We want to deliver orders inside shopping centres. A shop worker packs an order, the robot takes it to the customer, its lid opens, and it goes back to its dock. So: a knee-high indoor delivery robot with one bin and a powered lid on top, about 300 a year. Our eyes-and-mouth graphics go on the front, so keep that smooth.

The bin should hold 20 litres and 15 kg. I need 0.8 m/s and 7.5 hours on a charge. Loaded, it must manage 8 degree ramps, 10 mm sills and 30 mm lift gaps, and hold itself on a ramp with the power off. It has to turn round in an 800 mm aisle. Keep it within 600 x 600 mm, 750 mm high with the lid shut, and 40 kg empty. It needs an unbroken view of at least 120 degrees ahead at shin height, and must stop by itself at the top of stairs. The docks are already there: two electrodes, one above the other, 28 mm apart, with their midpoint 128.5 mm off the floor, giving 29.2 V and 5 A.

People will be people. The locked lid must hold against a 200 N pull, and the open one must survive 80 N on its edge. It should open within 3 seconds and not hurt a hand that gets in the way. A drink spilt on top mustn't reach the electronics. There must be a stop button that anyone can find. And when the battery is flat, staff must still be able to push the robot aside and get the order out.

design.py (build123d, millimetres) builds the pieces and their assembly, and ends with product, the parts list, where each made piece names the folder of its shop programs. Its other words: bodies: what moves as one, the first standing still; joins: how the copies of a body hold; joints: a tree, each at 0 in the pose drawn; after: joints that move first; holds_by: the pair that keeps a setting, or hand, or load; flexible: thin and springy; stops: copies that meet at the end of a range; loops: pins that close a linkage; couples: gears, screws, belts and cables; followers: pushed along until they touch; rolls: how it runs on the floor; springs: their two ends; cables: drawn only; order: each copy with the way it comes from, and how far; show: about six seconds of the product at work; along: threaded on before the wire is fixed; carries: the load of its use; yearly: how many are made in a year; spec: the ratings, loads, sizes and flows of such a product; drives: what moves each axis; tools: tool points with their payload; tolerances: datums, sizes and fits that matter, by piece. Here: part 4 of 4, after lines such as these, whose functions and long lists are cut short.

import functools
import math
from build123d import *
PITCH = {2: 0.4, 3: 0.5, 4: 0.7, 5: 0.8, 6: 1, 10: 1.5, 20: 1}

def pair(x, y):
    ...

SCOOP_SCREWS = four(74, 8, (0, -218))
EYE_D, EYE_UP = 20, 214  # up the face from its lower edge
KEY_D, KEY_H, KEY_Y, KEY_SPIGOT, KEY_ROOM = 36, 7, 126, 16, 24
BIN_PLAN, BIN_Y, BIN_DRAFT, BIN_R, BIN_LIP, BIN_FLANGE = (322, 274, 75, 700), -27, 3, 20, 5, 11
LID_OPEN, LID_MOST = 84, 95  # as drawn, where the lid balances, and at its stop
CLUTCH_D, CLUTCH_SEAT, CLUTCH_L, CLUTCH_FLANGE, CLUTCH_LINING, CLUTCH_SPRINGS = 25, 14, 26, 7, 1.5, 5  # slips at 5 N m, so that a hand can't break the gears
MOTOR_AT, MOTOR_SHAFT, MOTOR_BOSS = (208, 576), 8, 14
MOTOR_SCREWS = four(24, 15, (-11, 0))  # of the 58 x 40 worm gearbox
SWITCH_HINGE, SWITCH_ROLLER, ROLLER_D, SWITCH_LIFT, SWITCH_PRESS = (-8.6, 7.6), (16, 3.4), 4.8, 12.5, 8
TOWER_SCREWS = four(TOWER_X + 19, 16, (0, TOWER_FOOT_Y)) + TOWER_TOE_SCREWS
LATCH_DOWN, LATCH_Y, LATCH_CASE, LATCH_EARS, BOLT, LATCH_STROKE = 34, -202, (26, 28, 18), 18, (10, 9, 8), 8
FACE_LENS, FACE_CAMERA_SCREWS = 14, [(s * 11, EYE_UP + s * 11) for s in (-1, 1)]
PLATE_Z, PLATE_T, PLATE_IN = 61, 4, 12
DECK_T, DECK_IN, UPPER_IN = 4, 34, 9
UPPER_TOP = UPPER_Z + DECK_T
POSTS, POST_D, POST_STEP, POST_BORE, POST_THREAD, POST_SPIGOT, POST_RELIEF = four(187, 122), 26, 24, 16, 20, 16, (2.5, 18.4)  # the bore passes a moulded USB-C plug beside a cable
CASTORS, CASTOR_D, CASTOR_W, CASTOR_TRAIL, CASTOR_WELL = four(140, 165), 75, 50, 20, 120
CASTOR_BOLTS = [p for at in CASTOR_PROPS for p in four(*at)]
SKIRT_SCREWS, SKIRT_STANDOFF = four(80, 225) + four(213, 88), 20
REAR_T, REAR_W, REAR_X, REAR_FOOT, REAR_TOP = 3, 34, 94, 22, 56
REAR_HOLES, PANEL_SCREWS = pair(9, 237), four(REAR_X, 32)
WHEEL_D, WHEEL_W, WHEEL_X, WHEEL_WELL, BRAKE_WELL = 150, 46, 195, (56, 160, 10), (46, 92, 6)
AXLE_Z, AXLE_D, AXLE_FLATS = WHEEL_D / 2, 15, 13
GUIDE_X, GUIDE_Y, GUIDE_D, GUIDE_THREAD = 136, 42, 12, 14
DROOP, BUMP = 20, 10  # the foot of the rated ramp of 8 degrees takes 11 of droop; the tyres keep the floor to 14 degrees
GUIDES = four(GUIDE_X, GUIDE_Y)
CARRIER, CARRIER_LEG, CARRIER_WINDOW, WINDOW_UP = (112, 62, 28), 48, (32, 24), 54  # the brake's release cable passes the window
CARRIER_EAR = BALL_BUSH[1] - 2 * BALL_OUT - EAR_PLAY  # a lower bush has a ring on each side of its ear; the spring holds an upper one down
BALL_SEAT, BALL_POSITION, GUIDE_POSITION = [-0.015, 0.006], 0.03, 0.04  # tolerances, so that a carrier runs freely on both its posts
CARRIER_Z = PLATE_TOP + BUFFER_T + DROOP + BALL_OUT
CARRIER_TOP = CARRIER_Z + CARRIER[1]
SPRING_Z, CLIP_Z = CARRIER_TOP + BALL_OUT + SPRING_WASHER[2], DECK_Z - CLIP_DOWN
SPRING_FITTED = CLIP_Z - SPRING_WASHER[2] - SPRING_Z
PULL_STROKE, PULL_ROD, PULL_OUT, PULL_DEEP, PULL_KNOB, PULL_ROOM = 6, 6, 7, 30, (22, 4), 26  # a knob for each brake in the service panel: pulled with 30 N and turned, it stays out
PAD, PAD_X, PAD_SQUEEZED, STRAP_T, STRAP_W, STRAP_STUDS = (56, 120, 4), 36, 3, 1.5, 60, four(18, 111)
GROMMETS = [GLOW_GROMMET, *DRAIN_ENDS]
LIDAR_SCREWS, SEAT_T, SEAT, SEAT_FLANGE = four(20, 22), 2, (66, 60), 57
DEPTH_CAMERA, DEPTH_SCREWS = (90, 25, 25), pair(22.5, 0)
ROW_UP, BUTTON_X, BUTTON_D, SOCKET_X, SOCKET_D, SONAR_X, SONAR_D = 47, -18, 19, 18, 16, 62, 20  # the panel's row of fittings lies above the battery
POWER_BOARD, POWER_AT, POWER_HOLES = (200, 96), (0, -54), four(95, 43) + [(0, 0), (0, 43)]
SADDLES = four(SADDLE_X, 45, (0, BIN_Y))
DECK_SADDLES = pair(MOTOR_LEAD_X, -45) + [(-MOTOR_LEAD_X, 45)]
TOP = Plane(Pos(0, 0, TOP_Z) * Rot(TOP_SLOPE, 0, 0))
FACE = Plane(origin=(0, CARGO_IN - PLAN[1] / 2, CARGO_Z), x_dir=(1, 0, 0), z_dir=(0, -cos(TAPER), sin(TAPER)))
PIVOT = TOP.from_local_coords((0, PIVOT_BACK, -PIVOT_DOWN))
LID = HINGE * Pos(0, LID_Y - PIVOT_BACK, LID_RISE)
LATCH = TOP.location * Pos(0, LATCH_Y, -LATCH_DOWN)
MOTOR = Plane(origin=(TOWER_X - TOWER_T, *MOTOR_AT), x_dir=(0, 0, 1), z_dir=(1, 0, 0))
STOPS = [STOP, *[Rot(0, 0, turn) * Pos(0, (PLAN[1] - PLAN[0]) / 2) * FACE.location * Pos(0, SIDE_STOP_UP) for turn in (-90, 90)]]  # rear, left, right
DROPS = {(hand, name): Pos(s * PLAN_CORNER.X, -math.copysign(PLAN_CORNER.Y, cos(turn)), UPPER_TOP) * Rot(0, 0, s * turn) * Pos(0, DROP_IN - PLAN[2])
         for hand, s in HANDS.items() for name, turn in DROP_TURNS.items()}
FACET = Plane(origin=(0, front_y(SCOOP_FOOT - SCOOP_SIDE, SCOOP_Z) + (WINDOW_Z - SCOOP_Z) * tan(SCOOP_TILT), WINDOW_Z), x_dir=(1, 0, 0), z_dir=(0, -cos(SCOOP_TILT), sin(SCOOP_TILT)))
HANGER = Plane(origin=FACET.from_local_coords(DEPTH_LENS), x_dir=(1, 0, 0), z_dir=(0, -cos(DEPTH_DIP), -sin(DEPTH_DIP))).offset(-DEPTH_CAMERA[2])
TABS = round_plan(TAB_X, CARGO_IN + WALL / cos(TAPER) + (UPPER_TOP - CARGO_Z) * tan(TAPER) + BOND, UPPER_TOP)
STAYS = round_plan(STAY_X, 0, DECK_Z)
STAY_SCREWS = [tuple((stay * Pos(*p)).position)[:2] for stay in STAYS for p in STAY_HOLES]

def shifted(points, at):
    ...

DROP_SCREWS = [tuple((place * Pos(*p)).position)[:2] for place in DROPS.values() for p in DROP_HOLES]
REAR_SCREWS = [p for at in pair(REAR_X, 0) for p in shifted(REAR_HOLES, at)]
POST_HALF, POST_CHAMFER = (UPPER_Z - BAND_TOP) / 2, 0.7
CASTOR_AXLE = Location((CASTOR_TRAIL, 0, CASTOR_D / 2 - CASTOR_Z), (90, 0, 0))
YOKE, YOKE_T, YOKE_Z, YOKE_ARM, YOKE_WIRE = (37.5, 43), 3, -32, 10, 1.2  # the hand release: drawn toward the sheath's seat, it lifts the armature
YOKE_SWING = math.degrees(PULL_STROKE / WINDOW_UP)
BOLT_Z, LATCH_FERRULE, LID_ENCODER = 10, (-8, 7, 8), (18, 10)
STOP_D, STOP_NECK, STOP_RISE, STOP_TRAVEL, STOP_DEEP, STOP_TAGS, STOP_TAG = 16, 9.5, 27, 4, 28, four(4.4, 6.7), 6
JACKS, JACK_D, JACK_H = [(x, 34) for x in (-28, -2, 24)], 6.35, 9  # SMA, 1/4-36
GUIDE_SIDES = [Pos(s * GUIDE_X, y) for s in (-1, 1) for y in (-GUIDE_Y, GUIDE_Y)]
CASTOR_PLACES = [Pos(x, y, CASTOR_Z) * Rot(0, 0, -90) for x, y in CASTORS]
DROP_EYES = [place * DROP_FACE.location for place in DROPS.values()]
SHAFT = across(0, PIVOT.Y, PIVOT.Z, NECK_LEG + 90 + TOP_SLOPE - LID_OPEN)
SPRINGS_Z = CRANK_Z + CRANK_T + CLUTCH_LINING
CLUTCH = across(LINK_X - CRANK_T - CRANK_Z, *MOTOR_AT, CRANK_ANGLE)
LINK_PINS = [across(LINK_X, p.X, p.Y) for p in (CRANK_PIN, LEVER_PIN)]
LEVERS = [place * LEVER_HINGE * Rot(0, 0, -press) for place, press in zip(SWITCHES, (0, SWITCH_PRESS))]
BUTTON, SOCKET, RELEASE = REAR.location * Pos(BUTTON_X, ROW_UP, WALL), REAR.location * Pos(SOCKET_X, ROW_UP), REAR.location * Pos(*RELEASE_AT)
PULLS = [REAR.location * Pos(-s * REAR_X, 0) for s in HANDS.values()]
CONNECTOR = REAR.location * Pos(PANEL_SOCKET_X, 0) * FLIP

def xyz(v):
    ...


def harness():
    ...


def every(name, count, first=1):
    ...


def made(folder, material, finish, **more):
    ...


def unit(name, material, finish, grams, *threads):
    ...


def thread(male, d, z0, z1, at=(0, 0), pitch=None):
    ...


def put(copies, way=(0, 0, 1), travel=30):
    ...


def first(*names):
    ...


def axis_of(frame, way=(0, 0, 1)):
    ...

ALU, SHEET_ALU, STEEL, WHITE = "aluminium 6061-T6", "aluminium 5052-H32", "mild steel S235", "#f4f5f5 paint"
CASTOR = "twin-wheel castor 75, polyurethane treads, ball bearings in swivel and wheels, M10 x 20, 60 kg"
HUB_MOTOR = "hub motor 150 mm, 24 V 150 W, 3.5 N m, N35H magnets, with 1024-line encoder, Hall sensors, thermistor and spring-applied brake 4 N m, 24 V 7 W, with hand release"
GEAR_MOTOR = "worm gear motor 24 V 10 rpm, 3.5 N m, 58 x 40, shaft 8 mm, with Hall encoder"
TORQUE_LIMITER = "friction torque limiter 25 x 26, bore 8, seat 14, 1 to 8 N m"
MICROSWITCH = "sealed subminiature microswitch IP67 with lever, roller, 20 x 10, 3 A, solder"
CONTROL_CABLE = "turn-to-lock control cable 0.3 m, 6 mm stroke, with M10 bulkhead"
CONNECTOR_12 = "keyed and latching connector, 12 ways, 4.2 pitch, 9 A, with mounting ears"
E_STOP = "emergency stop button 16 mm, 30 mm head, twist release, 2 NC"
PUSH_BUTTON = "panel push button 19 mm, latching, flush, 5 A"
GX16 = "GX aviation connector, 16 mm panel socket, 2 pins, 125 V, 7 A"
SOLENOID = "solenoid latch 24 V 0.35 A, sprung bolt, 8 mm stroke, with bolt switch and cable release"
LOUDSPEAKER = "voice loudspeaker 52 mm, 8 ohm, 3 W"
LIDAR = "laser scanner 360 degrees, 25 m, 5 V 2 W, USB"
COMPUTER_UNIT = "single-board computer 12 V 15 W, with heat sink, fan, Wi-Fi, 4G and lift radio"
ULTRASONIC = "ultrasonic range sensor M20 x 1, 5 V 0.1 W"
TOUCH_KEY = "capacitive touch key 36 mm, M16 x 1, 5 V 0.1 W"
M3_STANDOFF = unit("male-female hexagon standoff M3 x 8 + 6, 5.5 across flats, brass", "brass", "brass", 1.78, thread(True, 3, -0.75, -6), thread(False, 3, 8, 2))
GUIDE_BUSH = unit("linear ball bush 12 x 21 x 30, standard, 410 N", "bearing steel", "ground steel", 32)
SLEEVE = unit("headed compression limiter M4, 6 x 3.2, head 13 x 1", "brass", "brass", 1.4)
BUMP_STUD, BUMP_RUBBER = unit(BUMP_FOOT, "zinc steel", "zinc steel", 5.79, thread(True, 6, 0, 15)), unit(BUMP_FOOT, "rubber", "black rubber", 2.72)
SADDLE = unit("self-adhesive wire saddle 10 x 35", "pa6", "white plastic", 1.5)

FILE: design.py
SCREWS = {  # threads in metal take medium threadlocker, but for those of the bin, the panel, the lugs and the tray's rear; the skirt's come with a dry locking patch
    "ISO7380 M3x5": ["Speaker screw", "Power screw", "Drop screw", "Drop bracket screw", "Seat screw", "Depth screw", "Board screw", "Light screw", "Latch screw"],
    "ISO7380 M3x6": ["Lidar screw", "Face screw", "Stay screw", "Striker screw"], "ISO7380 M4x6": ["Lug screw"],
    "ISO7380 M3x8": ["Scoop screw"], "ISO7380 M3x10": ["Panel socket screw"], "ISO7380 M4x12": ["Bin screw"], "ISO10511 M3": ["Panel socket nut"], "ISO4035 M10": ["Brake pull nut"],
    "ISO7380 M4x8": ["Tray screw", "Driver screw", "Bracket screw", "Mast screw", "Motor screw", "Panel screw"],
    "ISO7380 M4x10": ["Tab screw", "Tower screw", "Skirt screw"], "CLINCH M4": ["Tab nut", "Tower nut", "Bracket nut"], "STUD M4x12": ["Strap stud"],
    "ISO7380 M5x12": ["Guide screw"], "ISO7380 M6x16": ["Post screw", "Deck screw", "Stop pillar screw"], "ISO4762 M6x16": ["Cap screw"], "ISO4762 M6x40": ["Castor bolt"],
    "ISO4762 M2x10": ["Switch screw"], "ISO4762 M2x12": ["Shut switch screw"], "ISO4032 M2": ["Shut switch nut"],
    "ISO10642 M4x12": ["Foot screw"], "ISO10642 M4x16": ["Contact screw"], "ISO4026 M4x8": ["Set screw"],
    "ISO7040 M10": ["Castor nut"], "ISO4035 M20x1": ["Lower post nut", "Upper post nut"], "ISO4032 M4": ["Skirt nut"], "ISO4032 M3": ["Light nut"],
    "ISO10511 M4": ["Crank nut", "Contact nut", "Strap nut"], "ISO4035 M6": ["Mast foot nut", "Release nut"],
    "ISO7089 M3": ["Scoop washer"], "ISO7089 M4": ["Contact washer"], "ISO7089 M12": ["Spring washer"], "DIN6799 10": ["Spring clip"],
}
FIXED = lambda k: [f"Motor {name}-{k}" for name in ("axle", "stator", "windings")] + [f"Encoder board-{k}", f"Brake magnet-{k}", *every("Inner ring", 2, 2 * k - 1)]
TURNING = lambda k: [f"Motor {name}-{k}" for name in ("magnets", "rim", "cover")] + [f"Encoder disc-{k}", f"Brake disc-{k}", f"Tyre-{k}", *every("Outer ring", 2, 2 * k - 1)]
SWITCH = lambda k: [f"Switch {part}-{k}" for part in ("case", "tags", "lever")]
WHEELS = [(1, "left", -1), (2, "right", 1)]
CASTOR_NUMBERS = range(1, len(CASTORS) + 1)
ROLLERS = [(k, side) for k in CASTOR_NUMBERS for side in ("left", "right")]
DOWNWARD, OUT_OF_FACE, OUT_OF_LID, REARWARD = (0, 0, -1), FACE.z_dir, axis_of(LID), (0, 1, 0)

product = {
    "name": "Indoor delivery robot",
    "yearly": 300,
    "pieces": {
        "Base shell": made("base_shell", "ABS", WHITE),
        "Band": made("band", "ABS", WHITE),
        "Scoop": made("scoop", "PA12", WHITE),
        "Base window": made("base_window", "acrylic", "black plastic"),
        "Lower lining": made("lower_lining", "ABS", "black plastic"),
        "Upper lining": made("upper_lining", "ABS", "black plastic"),
        "Service panel": made("service_panel", "PA12", "dark grey plastic"),
        "Charging contact": made("charging_contact", "brass C260", "nickel"),
        "Cargo shell": made("cargo_shell", "ABS", WHITE),
        "Light bar": made("light_bar", "acrylic", "#dfe6ea plastic"),
        "Face window": made("face_window", "acrylic", "black plastic"),
        "Shell tab": made("shell_tab", SHEET_ALU, "aluminium"),
        "Bin": made("bin", "ABS", "light grey plastic"),
        "Bin shim": made("bin_shim", "ABS", "black plastic"),
        "Gasket": made("gasket", "foam", "dark grey foam"),
        "Lid skin": made("lid_skin", "ABS", WHITE),
        "Lid panel": made("lid_panel", "ABS", "#f4f5f5 plastic"),
        "Lid spine": made("lid_spine", ALU, "aluminium"),
        "Striker": made("striker", "stainless steel 304", "stainless steel"),
        "Gooseneck": made("gooseneck", ALU, "aluminium"),
        "Hinge shaft": made("hinge_shaft", "alloy steel 42CrMo4", "oiled steel"),  # from bar that is bought quenched and tempered
        "Hinge stop": made("hinge_stop", ALU, "aluminium"),
        "Switch cam": made("switch_cam", ALU, "aluminium"),
        "Crank": made("crank", "steel C45", "zinc steel"),
        "Link": made("link", ALU, "aluminium"),
        "Hinge tower": made("hinge_tower", SHEET_ALU, "aluminium"),
        "Mast": made("mast", SHEET_ALU, "aluminium"),
        "Base plate": made("base_plate", STEEL, "black paint"),
        "Castor plate": made("castor_plate", STEEL, "zinc steel"),
        "Scanner deck": made("scanner_deck", ALU, "aluminium"),
        "Upper deck": made("upper_deck", ALU, "aluminium"),
        "Pillar": made("pillar", ALU, "aluminium"),
        "Stop pillar": made("stop_pillar", ALU, "aluminium"),
        "Guide post": made("guide_post", "hardened shaft steel", "oiled steel"),
        "Slit post": made("slit_post", ALU, "black anodised", threads=[thread(True, POST_THREAD, s * (POST_HALF + POST_RELIEF[0]), s * (POST_HALF + POST_SPIGOT)) for s in (-1, 1)]),
        "Wheel carrier": made("wheel_carrier", ALU, "aluminium"),
        "Axle cap": made("axle_cap", STEEL, "zinc steel"),
        "Droop buffer": made("droop_buffer", "rubber", "black rubber"),
        "Spring": made("spring", "spring steel", "zinc steel"),
        "Battery tray": made("battery_tray", SHEET_ALU, "aluminium"),
        "Battery strap": made("battery_strap", "steel DC01", "black paint"),
        "Battery pad": made("battery_pad", "foam", "dark grey foam"),
        "Lidar seat": made("lidar_seat", SHEET_ALU, "aluminium"),
        "Camera hanger": made("camera_hanger", SHEET_ALU, "aluminium"),
        "Drop bracket": made("drop_bracket", "steel DC01", "zinc steel"),
        "Rim stay": made("rim_stay", SHEET_ALU, "aluminium"),
        "Rear bracket": made("rear_bracket", SHEET_ALU, "aluminium"),
        "Power board": made("power_board", "FR4", "green"),
        "Control board": made("control_board", "FR4", "green"),
        "Light board": made("light_board", "FR4", "white"),
        "Striker collar": made("striker_collar", "PA12", WHITE),
        "Hinge kerb": made("hinge_kerb", "rubber EPDM", "black rubber"),
        "Bin seal": made("bin_seal", "foam", "dark grey foam"),
        **{name: {"bought": size} for size, names in SCREWS.items() for name in names},
        "Bin washer": unit("sealing washer M4, 4.3 x 12 x 2, stainless with a bonded EPDM face", "stainless steel", "stainless steel", 0.9),
        "Guide washer": unit("thick washer DIN 7349 M5, 5.3 x 15 x 2", "steel", "blackened steel", 2.4),
        "Lug washer": unit("spring lock washer M4, DIN 127 B, 4.1 x 7.6 x 0.9", "zinc steel", "zinc steel", 0.186),
        "Contact lug": unit("bare ring terminal 2.5 mm2, M4", "copper, tinned", "tin", 1.2),
        "Bush ring": {**unit("shaft circlip DIN 471 21 x 1.2, groove 20 x 1.3", "spring steel", "blackened spring steel", 1.4), "flexible": True},
        "Castor spacer": unit("aluminium round spacer M6 x 30, plain, outside 12", "aluminium", "aluminium", 6.56),
        "Skirt sleeve": SLEEVE, "Tray sleeve": SLEEVE,
        "Release pull": unit("Bowden release cable 0.9 m, with pull knob and M6 bulkhead", "zinc steel", "red paint", 10, thread(True, 6, 0, -14)),
        "Brake pull": unit(CONTROL_CABLE, "zinc steel", "zinc steel", 18, thread(True, 10, -REAR_T, PULL_OUT - 0.5)),
        "Brake rod": unit(CONTROL_CABLE, "stainless steel", "stainless steel", 6, thread(False, 4, PULL_OUT, PULL_OUT - 10)),
        "Brake knob": unit("fluted knob 22 x 4 with stud M4 x 8", "pa6 on a steel stud", "yellow plastic", 2.5, thread(True, 4, 0, -8)),
        "Panel socket": unit(CONNECTOR_12, "pa6", "white plastic", 7),
        "Panel plug": unit(CONNECTOR_12, "pa6", "white plastic", 5),
        "Hinge pin": unit("slotted spring pin ISO 8752 4 x 20, heavy duty, 11.24 kN", "spring steel", "oiled spring steel", 1.172),
        "Cam pin": unit("slotted spring pin ISO 8752 4 x 16, heavy duty, 11.24 kN", "spring steel", "oiled spring steel", 0.933),
        "Castor stem": unit(CASTOR, "zinc steel", "zinc steel", 52, thread(True, 10, 0, 20)),
        "Castor hood": unit(CASTOR, "pa6", "black plastic", 95),
        "Castor left wheel": unit(CASTOR, "pa6 with a polyurethane tread", "black plastic", 75),
        "Castor right wheel": unit(CASTOR, "pa6 with a polyurethane tread", "black plastic", 75),
        "Plate grommet": {**unit("nylon snap bushing for a 12 mm hole, 4 mm panel", "pa6", "black plastic", 0.4), "flexible": True},
        "Tower grommet": {**unit("nylon snap bushing for a 20 mm hole, 3 mm panel", "pa6", "black plastic", 0.8), "flexible": True},
        "Glow strip": unit("self-adhesive LED strip, blue, 24 V 5 W, constant current up to 30 V, side-bending, 8 mm wide", "silicone", "#2a7bff plastic", 30),
        "Skirt standoff": unit("male-female hexagon standoff M4 x 20 + 8, 8 across flats, brass", "brass", "brass", 9.4, thread(True, 4, -1.05, -8), thread(False, 4, 20, 12)),
        "Power standoff": M3_STANDOFF, "Board standoff": M3_STANDOFF, "Light standoff": M3_STANDOFF,
        "Speaker frame": unit(LOUDSPEAKER, "zinc steel", "zinc steel", 104),
        "Speaker cone": {**unit(LOUDSPEAKER, "paper", "black paper", 1.4), "flexible": True},
        "Upper bush": GUIDE_BUSH, "Lower bush": GUIDE_BUSH,
        "Hinge bush": unit("flanged plastic bush 10 x 12 x 4, flange 18", "filled pa6 with solid lubricant", "dark grey plastic", 0.4),
        "Link bush": unit("flanged plain bush 5 x 7 x 5, flange 11, plastic", "filled pa6 with solid lubricant", "dark grey plastic", 0.22),
        "Shoulder screw": unit("shoulder screw 5 x 6, M4, 12.9", "alloy steel 12.9", "blackened steel", 3.4, thread(True, 4, -2, -8)),
        "Bump stud": BUMP_STUD, "Mast foot stud": BUMP_STUD,
        "Bump rubber": BUMP_RUBBER, "Mast foot rubber": BUMP_RUBBER,
        "Wire saddle": SADDLE, "Deck saddle": SADDLE,
        "Clutch hub": unit(TORQUE_LIMITER, "steel", "blackened steel", 38, thread(True, CLUTCH_SEAT, SPRINGS_Z, CLUTCH_L, pitch=1),
                           {"male": False, "d": 4, "pitch": PITCH[4], "from": [-CLUTCH_D / 2, 0, CLUTCH_FLANGE / 2], "to": [-MOTOR_SHAFT / 2, 0, CLUTCH_FLANGE / 2]}),
        "Clutch lining": unit(TORQUE_LIMITER, "phenolic friction lining", "brown plastic", 1),
        "Clutch springs": unit(TORQUE_LIMITER, "spring steel", "blackened steel", 10),
        "Clutch nut": unit(TORQUE_LIMITER, "steel", "blackened steel", 10, thread(False, CLUTCH_SEAT, 0, 6, pitch=1)),
        "Motor axle": unit(HUB_MOTOR, "steel", "steel", 125),
        "Motor stator": unit(HUB_MOTOR, "electrical steel", "dark grey steel", 720),
        "Motor windings": unit(HUB_MOTOR, "copper", "copper", 360),
        "Encoder board": unit(HUB_MOTOR, "FR4", "green", 8),
        "Inner ring": unit(HUB_MOTOR, "bearing steel", "steel", 18),
        "Outer ring": unit(HUB_MOTOR, "bearing steel", "steel", 27),
        "Motor magnets": unit(HUB_MOTOR, "neodymium", "nickel", 170),
        "Motor rim": unit(HUB_MOTOR, "steel and aluminium", "black paint", 640),
        "Motor cover": unit(HUB_MOTOR, "aluminium", "black paint", 115),
        "Encoder disc": unit(HUB_MOTOR, "stainless steel", "stainless steel", 7),
        "Tyre": unit(HUB_MOTOR, "rubber", "black rubber", 280),
        "Brake magnet": unit(HUB_MOTOR, "steel and copper", "zinc steel", 430),
        "Brake disc": unit(HUB_MOTOR, "steel with friction linings", "dark grey steel", 55),
        "Brake lever": unit(HUB_MOTOR, "steel", "zinc steel", 21),
        "Battery": unit("lithium iron phosphate battery 25.6 V 20 Ah, with protection board, thermistor and charge gauge on CAN", "pvc", "blue plastic", 4000),
        "Wheel driver": unit("two-channel hub servo driver 24 V, 15 A a channel, 30 A peak, CAN", "aluminium", "black anodised aluminium", 430),
        "Drop sensor": unit("infrared time-of-flight drop sensor 5 V 0.1 W, 100 Hz, 1.2 m, cone of 18 degrees", "abs", "black plastic", 4),
        "Lidar base": unit(LIDAR, "abs", "black plastic", 140, *[thread(False, 3, 0, 6, p) for p in LIDAR_SCREWS]),
        "Lidar dome": unit(LIDAR, "pc", "black plastic", 50),
        "Depth camera": unit("stereo depth camera 90 x 25 x 25, 5 V 2 W, USB", "aluminium", "aluminium", 72, *[thread(False, 3, 0, 4.5, p) for p in DEPTH_SCREWS]),
        "Face camera": unit("wide-angle colour camera 30 x 30, 5 V 1 W, USB", "abs", "black plastic", 22, *[thread(False, 3, 0, -5, p) for p in shifted(FACE_CAMERA_SCREWS, (0, -EYE_UP))]),
        "Computer board": unit(COMPUTER_UNIT, "FR4", "green", 85, *[thread(True, JACK_D, 3, JACK_H, p, 0.7) for p in JACKS]),
        "Computer sink": unit(COMPUTER_UNIT, "aluminium", "black anodised aluminium", 65),
        "Computer fan": unit(COMPUTER_UNIT, "pbt", "black plastic", 14),
        "Antenna": unit("stub antenna 80 mm, SMA", "tpe", "black plastic", 7, thread(False, JACK_D, 0, 5, pitch=0.7)),
        "Latch case": unit(SOLENOID, "zinc steel", "zinc steel", 46),
        "Latch bolt": unit(SOLENOID, "steel", "nickel", 12),
        "Stop body": unit(E_STOP, "pa6", "black plastic", 5, thread(True, STOP_D, -STOP_NECK, -0.5, pitch=1)),
        "Stop head": unit(E_STOP, "pa6", "red plastic", 6),
        "Stop nut": unit(E_STOP, "pa6", "grey plastic", 1.5, thread(False, STOP_D, -6, -2, pitch=1)),
        "Stop contacts": unit(E_STOP, "pa6", "grey plastic", 5),
        "Switch case": unit(MICROSWITCH, "pbt", "black plastic", 1.3),
        "Switch lever": unit(MICROSWITCH, "stainless steel 301", "stainless steel", 0.25),
        "Switch tags": unit(MICROSWITCH, "brass", "silver-plated", 0.28),
        "Lid gearbox": unit(GEAR_MOTOR, "zinc alloy", "zinc alloy", 230, *[thread(False, 4, 0, -6, p) for p in MOTOR_SCREWS]),
        "Lid motor": unit(GEAR_MOTOR, "nickel steel", "nickel", 160),
        "Lid encoder": unit(GEAR_MOTOR, "pbt", "black plastic", 4),
        "Lid motor tags": unit(GEAR_MOTOR, "brass", "brass", 0.22),
        "Lid motor shaft": unit(GEAR_MOTOR, "steel", "steel", 18.7),
        "Lid key": unit(TOUCH_KEY, "pc", "black plastic", 12, thread(True, KEY_SPIGOT, 0, -9, pitch=1)),
        "Key nut": unit(TOUCH_KEY, "pa6", "black plastic", 1, thread(False, KEY_SPIGOT, 0, 3, pitch=1)),
        "Button body": unit(PUSH_BUTTON, "stainless steel 304", "stainless steel", 21.6, thread(True, BUTTON_D, 0, -16, pitch=1)),
        "Button cap": unit(PUSH_BUTTON, "stainless steel 304", "stainless steel", 3.6),
        "Button nut": unit(PUSH_BUTTON, "nickel brass", "nickel", 4.2, thread(False, BUTTON_D, -2, -5, pitch=1)),
        "Socket shell": unit(GX16, "zinc alloy, nickel plated", "nickel", 9.6, thread(True, SOCKET_D, 0, 11.5, pitch=1)),
        "Socket insert": unit(GX16, "phenolic", "black plastic", 1.2),
        "Socket pins": unit(GX16, "brass, silver plated", "brass", 0.91),
        "Socket nut": unit(GX16, "brass, nickel plated", "nickel", 1.4, thread(False, SOCKET_D, 2, 4, pitch=1)),
        "Sonar": unit(ULTRASONIC, "pbt", "black plastic", 12, thread(True, SONAR_D, 0, -16, pitch=1)),
        "Sonar nut": unit(ULTRASONIC, "pa6", "black plastic", 1, thread(False, SONAR_D, 0, 3, pitch=1)),
    },
    "bodies": {
        "frame": ["Base plate-1"],
        **{f"{side} carrier": [f"Wheel carrier-{k}", f"Axle cap-{k}", *FIXED(k), *[c for name in ("Upper bush", "Lower bush", "Cap screw") for c in every(name, 2, 2 * k - 1)],
                               *every("Bush ring", 2, 2 * k - 1), *every("Bush ring", 2, 2 * k + 3), *every("Bush ring", 2, 2 * k + 7), *every("Spring washer", 2, 2 * k - 1)] for k, side, _ in WHEELS},
        **{f"{side} wheel": TURNING(k) for k, side, _ in WHEELS},
        **{f"{side} brake lever": [f"Brake lever-{k}"] for k, side, _ in WHEELS},
        **{f"{side} knob": [f"Brake rod-{k}", f"Brake knob-{k}"] for k, side, _ in WHEELS},
        **{f"castor {k}": [f"Castor hood-{k}"] for k in CASTOR_NUMBERS},
        **{f"{side} roller {k}": [f"Castor {side} wheel-{k}"] for k, side in ROLLERS},
        "lid": first("Lid skin", "Lid spine", "Lid panel", "Lid key", "Key nut", "Striker", "Hinge shaft", "Hinge stop", "Switch cam", "Cam pin") + every("Striker screw", 2)
        + every("Foot screw", 4) + every("Gooseneck", 2) + every("Hinge pin", 3) + ["Shoulder screw-2"],
        "crank": first("Crank", "Lid motor shaft", "Clutch hub", "Set screw", "Clutch springs", "Clutch nut", "Shoulder screw", "Crank nut")
        + every("Clutch lining", 2),  # the crank slips on the clutch's hub only under overload: one body
        "link": ["Link-1", *every("Link bush", 2)],
        "bolt": ["Latch bolt-1"],
        "shut lever": ["Switch lever-1"], "open lever": ["Switch lever-2"],
        **{f"stop head {k}": [f"Stop head-{k}"] for k in range(1, len(STOPS) + 1)}, "button": ["Button cap-1"],
    },
    "joins": [
        *[[f"{name} bush-{k}", f"Wheel carrier-{(k + 1) // 2}", "press"] for name in ("Upper", "Lower") for k in range(1, 5)],
        *[[f"Hinge bush-{k}", "Hinge tower-1", "press"] for k in (1, 2)],
        *[[f"Link bush-{k}", "Link-1", "press"] for k in (1, 2)],
        *[[f"Hinge pin-{k}", other, "press"] for k, hub in enumerate([*every("Gooseneck", 2), "Hinge stop-1"], 1) for other in (hub, "Hinge shaft-1")],
        ["Cam pin-1", "Switch cam-1", "press"], ["Cam pin-1", "Hinge shaft-1", "press"],
        *[[copy, "Battery tray-1", "glue"] for copy in every("Battery pad", 2)], ["Battery pad-3", "Battery strap-1", "glue"],
        *[[copy, "Base plate-1", "glue"] for copy in every("Droop buffer", len(GUIDES))],
        *[[copy, "Scanner deck-1", "glue"] for copy in every("Deck saddle", len(DECK_SADDLES))],
        *[[copy, "Upper deck-1", "glue"] for copy in every("Wire saddle", len(SADDLES))],
        *[[copy, "Cargo shell-1", "glue"] for copy in every("Shell tab", len(TABS)) + first("Light bar", "Face window", "Striker collar", "Hinge kerb", "Bin seal")],
        *[[copy, "Lower lining-1", "glue"] for copy in first("Scanner deck", "Band", "Scoop")],
        *[[f"Tab nut-{k}", f"Shell tab-{k}", "press"] for k in range(1, len(TABS) + 1)],
        *[[copy, "Hinge tower-1", "press"] for copy in every("Tower nut", len(TOWER_SCREWS))],
        *[[f"Bracket nut-{k}", f"Rear bracket-{1 + k % 2}", "press"] for k in range(1, len(PANEL_SCREWS) + 1)],
        *[[copy, "Battery tray-1", "press"] for copy in every("Strap stud", len(STRAP_STUDS))],
        *[[copy, "Base plate-1", "snap"] for copy in every("Plate grommet", len(GROMMETS))],
        ["Tower grommet-1", "Hinge tower-1", "snap"], ["Panel plug-1", "Panel socket-1", "snap"], ["Upper lining-1", "Upper deck-1", "glue"],
        ["Base window-1", "Scoop-1", "glue"], ["Glow strip-1", "Base plate-1", "glue"], ["Gasket-1", "Bin-1", "glue"],
        ["Computer sink-1", "Computer board-1", "glue"], ["Socket insert-1", "Socket shell-1", "crimp"],
        ["Lid spine-1", "Lid skin-1", "glue"], ["Lid panel-1", "Lid skin-1", "glue"],
    ],

    "joints": [
        *[{"name": f"{side} spring", "type": "slide", "on": "frame", "moves": f"{side} carrier", "at": [s * GUIDE_X, 0, CARRIER_Z], "axis": [0, 0, 1], "range": [-DROOP, BUMP]} for _, side, s in WHEELS],
        *[{"name": f"{side} wheel", "type": "hinge", "on": f"{side} carrier", "moves": f"{side} wheel", "at": [s * WHEEL_X, 0, AXLE_Z], "axis": [1, 0, 0]} for _, side, s in WHEELS],
        *[{"name": f"{side} release", "type": "slide", "on": "frame", "moves": f"{side} knob", "at": xyz(PULLS[k - 1]), "axis": REARWARD, "range": [0, PULL_STROKE],
           "holds_by": [f"Brake rod-{k}", f"Brake pull-{k}"]} for k, side, _ in WHEELS],
        *[{"name": f"{side} brake lever", "type": "hinge", "on": f"{side} carrier", "moves": f"{side} brake lever", "at": [s * (WHEEL_X + YOKE_Z), 0, AXLE_Z], "axis": [0, -s, 0],
           "range": [0, YOKE_SWING]} for _, side, s in WHEELS],
        *[{"name": f"swivel {k}", "type": "hinge", "on": "frame", "moves": f"castor {k}", "at": xyz(place), "axis": [0, 0, 1]} for k, place in zip(CASTOR_NUMBERS, CASTOR_PLACES)],
        *[{"name": f"{side} roller {k}", "type": "hinge", "on": f"castor {k}", "moves": f"{side} roller {k}", "at": xyz(CASTOR_PLACES[k - 1] * CASTOR_AXLE), "axis": [1, 0, 0]} for k, side in ROLLERS],
        {"name": "lid", "type": "hinge", "on": "frame", "moves": "lid", "at": xyz(PIVOT), "axis": [1, 0, 0], "range": [LID_OPEN - LID_MOST, LID_OPEN], "after": {"latch": LATCH_STROKE}},
        {"name": "crank", "type": "hinge", "on": "frame", "moves": "crank", "at": xyz(MOTOR.origin), "axis": [1, 0, 0]},
        {"name": "link", "type": "hinge", "on": "crank", "moves": "link", "at": xyz(LINK_PINS[0]), "axis": [1, 0, 0]},
        {"name": "latch", "type": "slide", "on": "frame", "moves": "bolt", "at": xyz(LATCH * Pos(0, 0, BOLT_Z)), "axis": xyz(-TOP.y_dir), "range": [0, LATCH_STROKE]},
        *[{"name": f"{name} switch", "type": "hinge", "on": "frame", "moves": f"{name} lever", "at": xyz(place), "axis": xyz(-axis_of(place)), "range": [-press, 10.5 - press]}
          for name, place, press in zip(("shut", "open"), LEVERS, (0, SWITCH_PRESS))],
        *[{"name": f"stop {k}", "type": "slide", "on": "frame", "moves": f"stop head {k}", "at": xyz(place), "axis": xyz(-axis_of(place)), "range": [0, STOP_TRAVEL]}
          for k, place in enumerate(STOPS, 1)],
        {"name": "power", "type": "slide", "on": "frame", "moves": "button", "at": xyz(BUTTON), "axis": [0, -1, 0], "range": [0, 2.5]},
    ],
    "stops": [
        *[{"joint": f"{side} spring", "at": -DROOP, "between": [f"Lower bush-{2 * k}", f"Droop buffer-{2 * k}"]} for k, side, _ in WHEELS],
        *[{"joint": f"{side} spring", "at": BUMP, "between": [f"Wheel carrier-{k}", f"Bump rubber-{k}"]} for k, side, _ in WHEELS],
        {"joint": "lid", "at": LID_OPEN, "between": ["Striker-1", "Mast-1"]},
        {"joint": "lid", "at": LID_OPEN - LID_MOST, "between": ["Hinge stop-1", "Hinge tower-1"]},
    ],
    "loops": [{"between": ["link", "lid"], "at": xyz(LINK_PINS[1]), "axis": [1, 0, 0]}],
    "couples": [{"follows": f"{side} brake lever", "drive": f"{side} release", "ratio": YOKE_SWING / PULL_STROKE, "cable": True} for _, side, _ in WHEELS],
    "followers": [{"joint": f"{name} switch", "between": [f"Switch lever-{k}", other], "toward": -1} for k, name, other in ((1, "shut", "Striker-1"), (2, "open", "Switch cam-1"))],
    "springs": [{"copy": f"Spring-{k + 1}", "from": ["frame", xyz(place * Pos(0, 0, SPRING_Z + SPRING_FITTED))], "to": [f"{WHEELS[k // 2][1]} carrier", xyz(place * Pos(0, 0, SPRING_Z))]}
                for k, place in enumerate(GUIDE_SIDES)],
    "rolls": {"along": [0, -1, 0], "wheels": [[f"{side} wheel", f"Tyre-{k}"] for k, side, _ in WHEELS] + [[f"{side} roller {k}", f"Castor {side} wheel-{k}"] for k, side in ROLLERS]},
    "drives": [
        *[{"joint": f"{side} wheel", "by": [f"Motor stator-{k}", f"Motor magnets-{k}"], "rated": 3.5, "peak": 7, "speed": 760, "brake": True} for k, side, _ in WHEELS],
        {"joint": "lid", "by": ["Lid gearbox-1", "Lid motor shaft-1"], "rated": 3.5, "peak": 3.7, "speed": 50, "brake": True},
        {"joint": "latch", "by": ["Latch case-1", "Latch bolt-1"], "rated": 3, "peak": 5, "speed": 80, "brake": False},  # the coil only pulls; its own spring throws the bolt
    ],
    "tools": [{"on": "Bin-1", "at": [0, BIN_Y, UPPER_TOP + 150], "payload_kg": 15}],
    "carries": [{"on": ["Bin-1"], "newtons": 150}],
    "tolerances": {
        **{name: {"general": "ISO 2768-mK", "datums": [[GUIDE_X, 2 * GUIDE_Y, face], *[[x, y, t / 2] for x, y in GUIDES[::3]]],
                  "features": [{"at": [x, y, t / 2], "size": "H7", "position": GUIDE_POSITION} for x, y in GUIDES]}
           for name, t, face in (("Base plate", PLATE_T, PLATE_T), ("Scanner deck", DECK_T, 0))},
        "Wheel carrier": {"general": "ISO 2768-mK", "datums": [[0, CARRIER_TOP - AXLE_Z, 0], [0, CARRIER_Z - AXLE_Z, CARRIER[2] / 2], [-GUIDE_Y, CARRIER_TOP - AXLE_Z - CARRIER_EAR / 2, 0]],
                          "features": [{"at": [x, y, 0], "size": BALL_SEAT, "position": BALL_POSITION}
                                       for z in (CARRIER_Z + CARRIER_EAR / 2, CARRIER_TOP - CARRIER_EAR / 2) for x, y in pair(GUIDE_Y, z - AXLE_Z)]},
    },
    # Rails: 25.6 V 20 Ah pack, 30 A fuse, on the power board, which makes
    #   drive 24 V 30 A (the pack gives 19 A at the motors' peak), through two relays in series; 47 ohm across the second charges the driver before it closes
    #   logic 24 V 5 A, through the power button; from it 12 V 2 A, and 5 V 0.3 A and 3.3 V for its own controller; the control board makes 5 V 1.5 A and 3.3 V 0.3 A
    #   charge 29.2 V 5 A from the dock contacts or the GX16 socket, through diodes and a 7 A fuse; on charge the 24 V rails rise to 28.7 V
    # Stop buttons: two contacts each, in series through the control board; each of the two lines feeds one relay and one brake, and the first the lid motor; the power board reads both, and the voltage behind each relay,
    #   and doesn't start after a contact has welded
    # Brakes (0.3 A to lift, held at half voltage): power board, a cable each. Without current they give 107 N: loaded, a stop from 1 m/s in 0.3 m, and a hold on 12 degrees
    #   Each has a hand release on a knob in the service panel; before a run the controller tries the motors against the set brakes, and stays put if one is released
    # Brakes, relays, latch and lights are switched by FETs that are rated at 2.5 V on the gate
    # Hub motors (8 A, 17 A peak; encoder, Halls, thermistor): wheel driver, one 12-core cable each through the axle; the driver hangs on drive 24 V and on CAN
    #   It drives at 0.8 m/s and 1 m/s2 at most, up 8 degrees and over a sill of 10; a jolt at the gyro or a rise in wheel current stops it
    # Battery: XT60, and a CAN lead for charge, current and temperature
    # Lid motor (0.6 A): DRV8870 on the control board, two wires; it is limited to 0.64 A while it opens up to 70 degrees and over the last degree of closing,
    #   and to 0.2 A while it closes and while it opens further, where the gap behind the lid narrows
    #   The controller reads its current and its encoder, and backs off when it is held up either way; the lid counts as locked when the shut switch and the bolt's switch both say so
    # Latch (0.35 A, and its switch), end switches, light bar (40 mA), speaker, lid key: control board, a cable each; the release cable draws the bolt without power
    # Glow strip (0.2 A): a socket of the power board. Six drop sensors: its sockets, down the posts; a reading that is long, or lost, sets the brakes
    # Power button, charge socket, dock contacts and two sonars: tails to the panel's 12-way socket; the plug's leads go into the power board before the deck is fitted
    # Drains of the lid's seat: two hoses down the front posts and through the base plate, drawn as cables
    # Trunk (6 cores, rear left post): logic 24 V, both stop lines and CAN between the two boards
    # Computer and its fan: 12 V through the rear right post; lidar, depth camera and face camera: its USB, with USB-C plugs; control board: serial cable
    # Plugs: only leads with the same pin-out share a series and pin count on a board, so a swapped lead harms no circuit
    #   Power board: brakes XH 2, glow PH 2, sensors XH 3, CAN PH 3, charge inlets VH 2, power button Micro-Fit 2, computer Mini-Fit 2
    #   Control board: end switches XH 2, speaker PH 2, light bar Micro-Fit 2, lid motor VH 2, key XH 3, latch XH 4, encoder PH 4, stop buttons Micro-Fit 4, computer XH 5
    # Every plug passes the posts' bores on its cable, so the cargo unit unplugs from the base; each cable is drawn as one core and without its plugs
    "cables": harness(),
    "order": [
        {"put": ["Base plate-1"]},
        put(every("Plate grommet", len(GROMMETS)) + every("Guide post", 4)),
        put(every("Guide washer", 4), DOWNWARD),
        put(every("Guide screw", 4), DOWNWARD),
        put(["Glow strip-1", *every("Skirt standoff", len(SKIRT_SCREWS))], DOWNWARD),
        put(every("Skirt nut", len(SKIRT_SCREWS))),
        put(first("Speaker frame", "Speaker cone"), DOWNWARD, 50),
        put(every("Speaker screw", 4), DOWNWARD),
        put(every("Castor spacer", len(CASTOR_BOLTS)) + every("Tray sleeve", 2)),
        *[step for k in CASTOR_NUMBERS for step in (
            {"group": f"castor plate {k}", "steps": [{"put": [f"Castor plate-{k}"]}, put(f"Pillar-{k}"), put(f"Post screw-{k}", DOWNWARD)]},
            put(f"@castor plate {k}"))],
        put(every("Castor bolt", len(CASTOR_BOLTS)) + every("Tray screw", 2), travel=50),
        *[put([f"Castor {part}-{k}" for part in ("stem", "hood", "left wheel", "right wheel")], DOWNWARD, 70) for k in CASTOR_NUMBERS],
        put(every("Castor nut", 4)),
        put(every("Droop buffer", 4), travel=180),
        *[step for k, side, _ in WHEELS for step in (
            *[{"group": f"bush {n}", "steps": [{"put": [bush]}, put(f"Bush ring-{n}", way, 10)]}
              for j in (2 * k - 1, 2 * k) for n, bush, way in ((j, f"Upper bush-{j}", (0, 0, 1)), (j + 4, f"Lower bush-{j}", DOWNWARD))],
            {"group": f"{side} drive", "steps": [
                {"put": [f"Wheel carrier-{k}"]},
                *[put(f"@bush {n}", way) for j in (2 * k - 1, 2 * k) for n, way in ((j, (0, 0, 1)), (j + 4, DOWNWARD))],
                *[{"put": [f"Bush ring-{j + 8}"], "path": [[0, 0, 10], [0, out, 0]]} for j, out in ((2 * k - 1, -40), (2 * k, 40))],
                put([*FIXED(k), *TURNING(k), f"Brake lever-{k}"], DOWNWARD, 160),
                put(f"Axle cap-{k}", DOWNWARD),
                put(every("Cap screw", 2, 2 * k - 1), DOWNWARD)]},
            put(f"@{side} drive", travel=240))],
        put(every("Spring washer", 4), travel=90),
        put(every("Spring", 4), travel=90),
        put(every("Spring washer", 4, 5)),
        put(every("Spring clip", 4), (-1, 0, 0), 20),
        *[step for k in (1, 2) for step in (
            {"group": f"rear bracket {k}", "steps": [
                {"put": [f"Rear bracket-{k}"]},
                put([f"Bracket nut-{3 - k}", f"Bracket nut-{5 - k}"], (0, -1, 0)),
                put([f"Brake pull-{k}", f"Brake rod-{k}"], (0, -1, 0)),
                put(f"Brake pull nut-{k}", REARWARD)]},
            put(f"@rear bracket {k}", travel=180))],
        put(["Wheel driver-1", *every("Power standoff", len(POWER_HOLES))], travel=180),
        put(every("Driver screw", 4) + every("Bracket screw", len(REAR_SCREWS))),
        put("Power board-1", travel=180),
        put(every("Power screw", len(POWER_HOLES))),
        {"group": "lidar", "steps": [{"put": ["Lidar seat-1"]}, put(first("Lidar base", "Lidar dome"), travel=60), put(every("Lidar screw", 4), DOWNWARD)]},
        {"group": "depth camera", "steps": [{"put": ["Camera hanger-1"]}, put("Depth camera-1", HANGER.z_dir), put(every("Depth screw", 2), -HANGER.z_dir, 10)]},
        {"group": "scoop", "steps": [{"put": ["Scoop-1"]}, put("Base window-1", FACET.z_dir)]},
        {"group": "scanner deck", "steps": [
            {"put": ["Scanner deck-1"]},
            put("@lidar", DOWNWARD, 60),
            put("@depth camera", DOWNWARD),
            put(every("Seat screw", 6), DOWNWARD),
            put(every("Stop pillar", 2), DOWNWARD),
            put(every("Stop pillar screw", 2)),
            *[put([f"Bump stud-{k}", f"Bump rubber-{k}"], DOWNWARD) for k in (1, 2)],
            put("Lower lining-1", travel=60),
            put("Band-1", DOWNWARD, 130),
            put("@scoop", (0, -1, 0), 60),
            put(every("Rim stay", len(STAYS)) + every("Deck saddle", len(DECK_SADDLES)) + every("Scoop washer", len(SCOOP_SCREWS)), DOWNWARD),
            put(every("Stay screw", len(STAY_SCREWS)) + every("Scoop screw", len(SCOOP_SCREWS)), DOWNWARD)]},
        put("@scanner deck", travel=130),
        put(every("Guide washer", 4, 5)),
        put(every("Deck screw", 4) + every("Guide screw", 4, 5)),
        {"group": "mast foot", "steps": [{"put": first("Mast foot stud", "Mast foot rubber")}, put("Mast foot nut-1", -OUT_OF_FACE)]},
        {"group": "mast", "steps": [
            {"put": ["Mast-1"]},
            put("@mast foot", OUT_OF_FACE),
            put("Mast foot nut-2", -OUT_OF_FACE),
            put(every("Light standoff", 2), OUT_OF_FACE),
            put("Light board-1", OUT_OF_FACE),
            put(["Face camera-1", *every("Light nut", 2)], -OUT_OF_FACE),
            put(every("Light screw", 2) + every("Face screw", 2), OUT_OF_FACE),
            put(SWITCH(1), TOP.y_dir),
            put(every("Shut switch screw", 2), TOP.y_dir, 15),
            put(every("Shut switch nut", 2), -TOP.y_dir, 6),
            put(first("Latch case", "Latch bolt"), TOP.z_dir),
            put(every("Latch screw", 2), TOP.z_dir)]},
        *[{"group": f"tab {k}", "steps": [{"put": [f"Shell tab-{k}"]}, put(f"Tab nut-{k}", travel=50)]} for k in range(1, len(TABS) + 1)],
        {"group": "cargo shell", "steps": [
            {"put": ["Cargo shell-1"]},
            *[put(f"@tab {k + 1}", axis_of(place, (0, 1, 0))) for k, place in enumerate(TABS)],
            put(first("Light bar", "Face window"), -OUT_OF_FACE),
            put("Striker collar-1", -TOP.z_dir),
            put("Hinge kerb-1", TOP.z_dir),
            *[step for k, place in enumerate(STOPS, 1) for step in (
                put([f"Stop body-{k}", f"Stop head-{k}"], axis_of(place)),
                put(f"Stop nut-{k}", -axis_of(place)),
                put(f"Stop contacts-{k}", -axis_of(place)))]]},
        {"group": "link", "steps": [{"put": ["Link-1"]}, put(every("Link bush", 2), (-1, 0, 0))]},
        {"group": "clutch", "steps": [
            {"put": ["Clutch hub-1"]},
            *[put(copy, (1, 0, 0)) for copy in ("Clutch lining-1", "Crank-1", "Clutch lining-2", "Clutch springs-1", "Clutch nut-1", "@link", "Shoulder screw-1")],
            put("Crank nut-1", (-1, 0, 0))]},
        {"group": "hinge", "steps": [
            {"put": ["Hinge tower-1"]},
            put(every("Tower nut", len(TOWER_SCREWS)), travel=10),
            put(first("Hinge bush", "Tower grommet"), (-1, 0, 0)),
            put("Hinge bush-2", (1, 0, 0)),
            put(SWITCH(2), (1, 0, 0), 20),
            put(every("Switch screw", 2), (1, 0, 0), 15),
            {"put": first("Lid gearbox", "Lid motor", "Lid encoder", "Lid motor tags", "Lid motor shaft"), "path": [[-20, 0, 0], [0, 60, 0]]},
            put(every("Motor screw", 4), (1, 0, 0)),
            put(first("Switch cam", "Hinge stop"), travel=80),
            put("Hinge shaft-1", (1, 0, 0), 130),
            put(["Cam pin-1", "Hinge pin-3"], axis_of(SHAFT, (-1, 0, 0))),
            put("Gooseneck-1", (-1, 0, 0)),
            put("Gooseneck-2", (1, 0, 0)),
            put(every("Hinge pin", 2), axis_of(SHAFT, (1, 0, 0))),
            put("@clutch", (1, 0, 0)),
            put("Set screw-1", axis_of(CLUTCH, (-1, 0, 0)), 12),
            put("Shoulder screw-2", (1, 0, 0))]},
        {"group": "lid", "steps": [
            {"put": ["Lid skin-1"]},
            put("Lid key-1", OUT_OF_LID),
            put("Key nut-1", -OUT_OF_LID),
            put("Lid spine-1", -OUT_OF_LID),
            put("Striker-1", -OUT_OF_LID),
            put(every("Striker screw", 2), -OUT_OF_LID),
            put("Lid panel-1", -OUT_OF_LID, 50)]},
        *[{"group": f"drop sensor {k}", "steps": [{"put": [f"Drop bracket-{k}"]}, put(f"Drop sensor-{k}", axis_of(eye), 15), put(every("Drop screw", 2, 2 * k - 1), axis_of(eye), 10)]}
          for k, eye in enumerate(DROP_EYES, 1)],
        {"group": "cargo unit", "steps": [
            {"put": ["Upper deck-1"]},
            put("Upper lining-1", DOWNWARD),
            put(every("Slit post", 4), DOWNWARD),
            *[put(f"@drop sensor {k}") for k in range(1, len(DROPS) + 1)],
            put(every("Drop bracket screw", len(DROP_SCREWS))),
            put(every("Upper post nut", 4) + every("Board standoff", 8) + every("Wire saddle", 4)),
            put("Control board-1"),
            put(first("Computer board", "Computer sink", "Computer fan")),
            put("@mast"),
            put(every("Board screw", 8) + every("Mast screw", 2)),
            put(every("Antenna", 3)),
            put("@cargo shell", travel=380),
            {"put": ["@hinge"], "path": [[0, -150, 0], [0, 0, 420]]},
            put(every("Tab screw", len(TABS)) + every("Tower screw", len(TOWER_SCREWS)), DOWNWARD),
            put("Bin seal-1", TOP.z_dir, 8),
            put("Bin shim-1", travel=420),
            put("Bin-1", travel=420),
            put(every("Bin washer", 4), travel=380),
            put(every("Bin screw", 4), travel=380),
            put("Gasket-1", TOP.z_dir, 8),
            put("@lid", OUT_OF_LID, 60),
            put(every("Foot screw", 4), -OUT_OF_LID, 15)]},
        put("@cargo unit", travel=60),
        *[{"put": [f"Lower post nut-{k + 1}"], "path": [[0, 0, -16], [math.copysign(100, x), 0, 0]]} for k, (x, _) in enumerate(POSTS)],
        put("Base shell-1", DOWNWARD, 240),
        put(every("Skirt sleeve", len(SKIRT_SCREWS)), DOWNWARD),
        put(every("Skirt screw", len(SKIRT_SCREWS)), DOWNWARD),
        put(every("Brake knob", 2), REARWARD),
        put("Release pull-1", REARWARD, 45),
        {"put": ["Release nut-1"], "path": [[0, -20, 0], [-50, 0, 0], [0, 80, 0]]},
        {"group": "strap", "steps": [{"put": ["Battery strap-1"]}, put("Battery pad-3", DOWNWARD, 110)]},
        {"group": "battery drawer", "steps": [
            {"put": ["Battery tray-1"]},
            put(every("Strap stud", len(STRAP_STUDS)), DOWNWARD),
            put(every("Battery pad", 2)),
            put("Battery-1"),
            put("@strap", travel=120),
            put(every("Strap nut", len(STRAP_STUDS)))]},
        put("@battery drawer", REARWARD, 290),
        put(every("Tray screw", 2, 3), travel=12),
        {"group": "service panel", "steps": [
            {"put": ["Service panel-1"]},
            put(every("Charging contact", 2) + every("Sonar", 2), REARWARD),
            put(every("Contact screw", 4), REARWARD),
            put(first("Button body", "Button cap"), REARWARD, 50),
            put(first("Socket shell", "Socket insert", "Socket pins"), (0, -1, 0)),
            put("Socket nut-1", REARWARD),
            put(every("Contact washer", 4) + every("Contact lug", 2), (0, -1, 0)),
            put(every("Lug washer", 2), (0, -1, 0)),
            put(every("Contact nut", 4) + every("Lug screw", 2) + every("Sonar nut", 2) + ["Button nut-1"], (0, -1, 0), 45),
            put("Panel socket-1", (0, -1, 0)),
            put(every("Panel socket screw", 2), REARWARD),
            put(every("Panel socket nut", 2), (0, -1, 0)),
            put("Panel plug-1", axis_of(CONNECTOR, (1, 0, 0)))]},  # with the panel held outside, on the plug's service loop
        put("@service panel", REARWARD, 60),
        put(every("Panel screw", 4), REARWARD),
    ],
    "show": [
        {"light": True, "move": {"latch": LATCH_STROKE}, "seconds": 0.3},
        {"move": {"lid": LID_OPEN}, "seconds": 2},
        {"move": {"latch": 0}, "seconds": 0.2},
        {"move": {"roll": -150}, "seconds": 0.7},
        {"move": {f"swivel {k}": 180 for k in CASTOR_NUMBERS}, "seconds": 0.3},
        {"move": {"roll": 200, "left spring": 6}, "seconds": 0.8},
        {"move": {"roll": 400, "left spring": 0, "right spring": 6}, "seconds": 0.5},
        {"move": {"roll": 500, "right spring": 0, "latch": LATCH_STROKE}, "seconds": 0.5},
        {"move": {"lid": 0}, "seconds": 2},
        {"move": {"latch": 0}, "seconds": 0.2},
    ],
    "spec": {"grams": 33000, "volts": 24, "watts": 60, "run_hours": 7.5,
             "loads": [{"on": "Latch bolt-1", "newtons": 200, "way": [0, 0, 1]}, {"joint": "lid", "newtons": 80}]},  # the lid's load is for its strength: a steady 40 to 55 N on the open lid's edge tips the empty robot
}
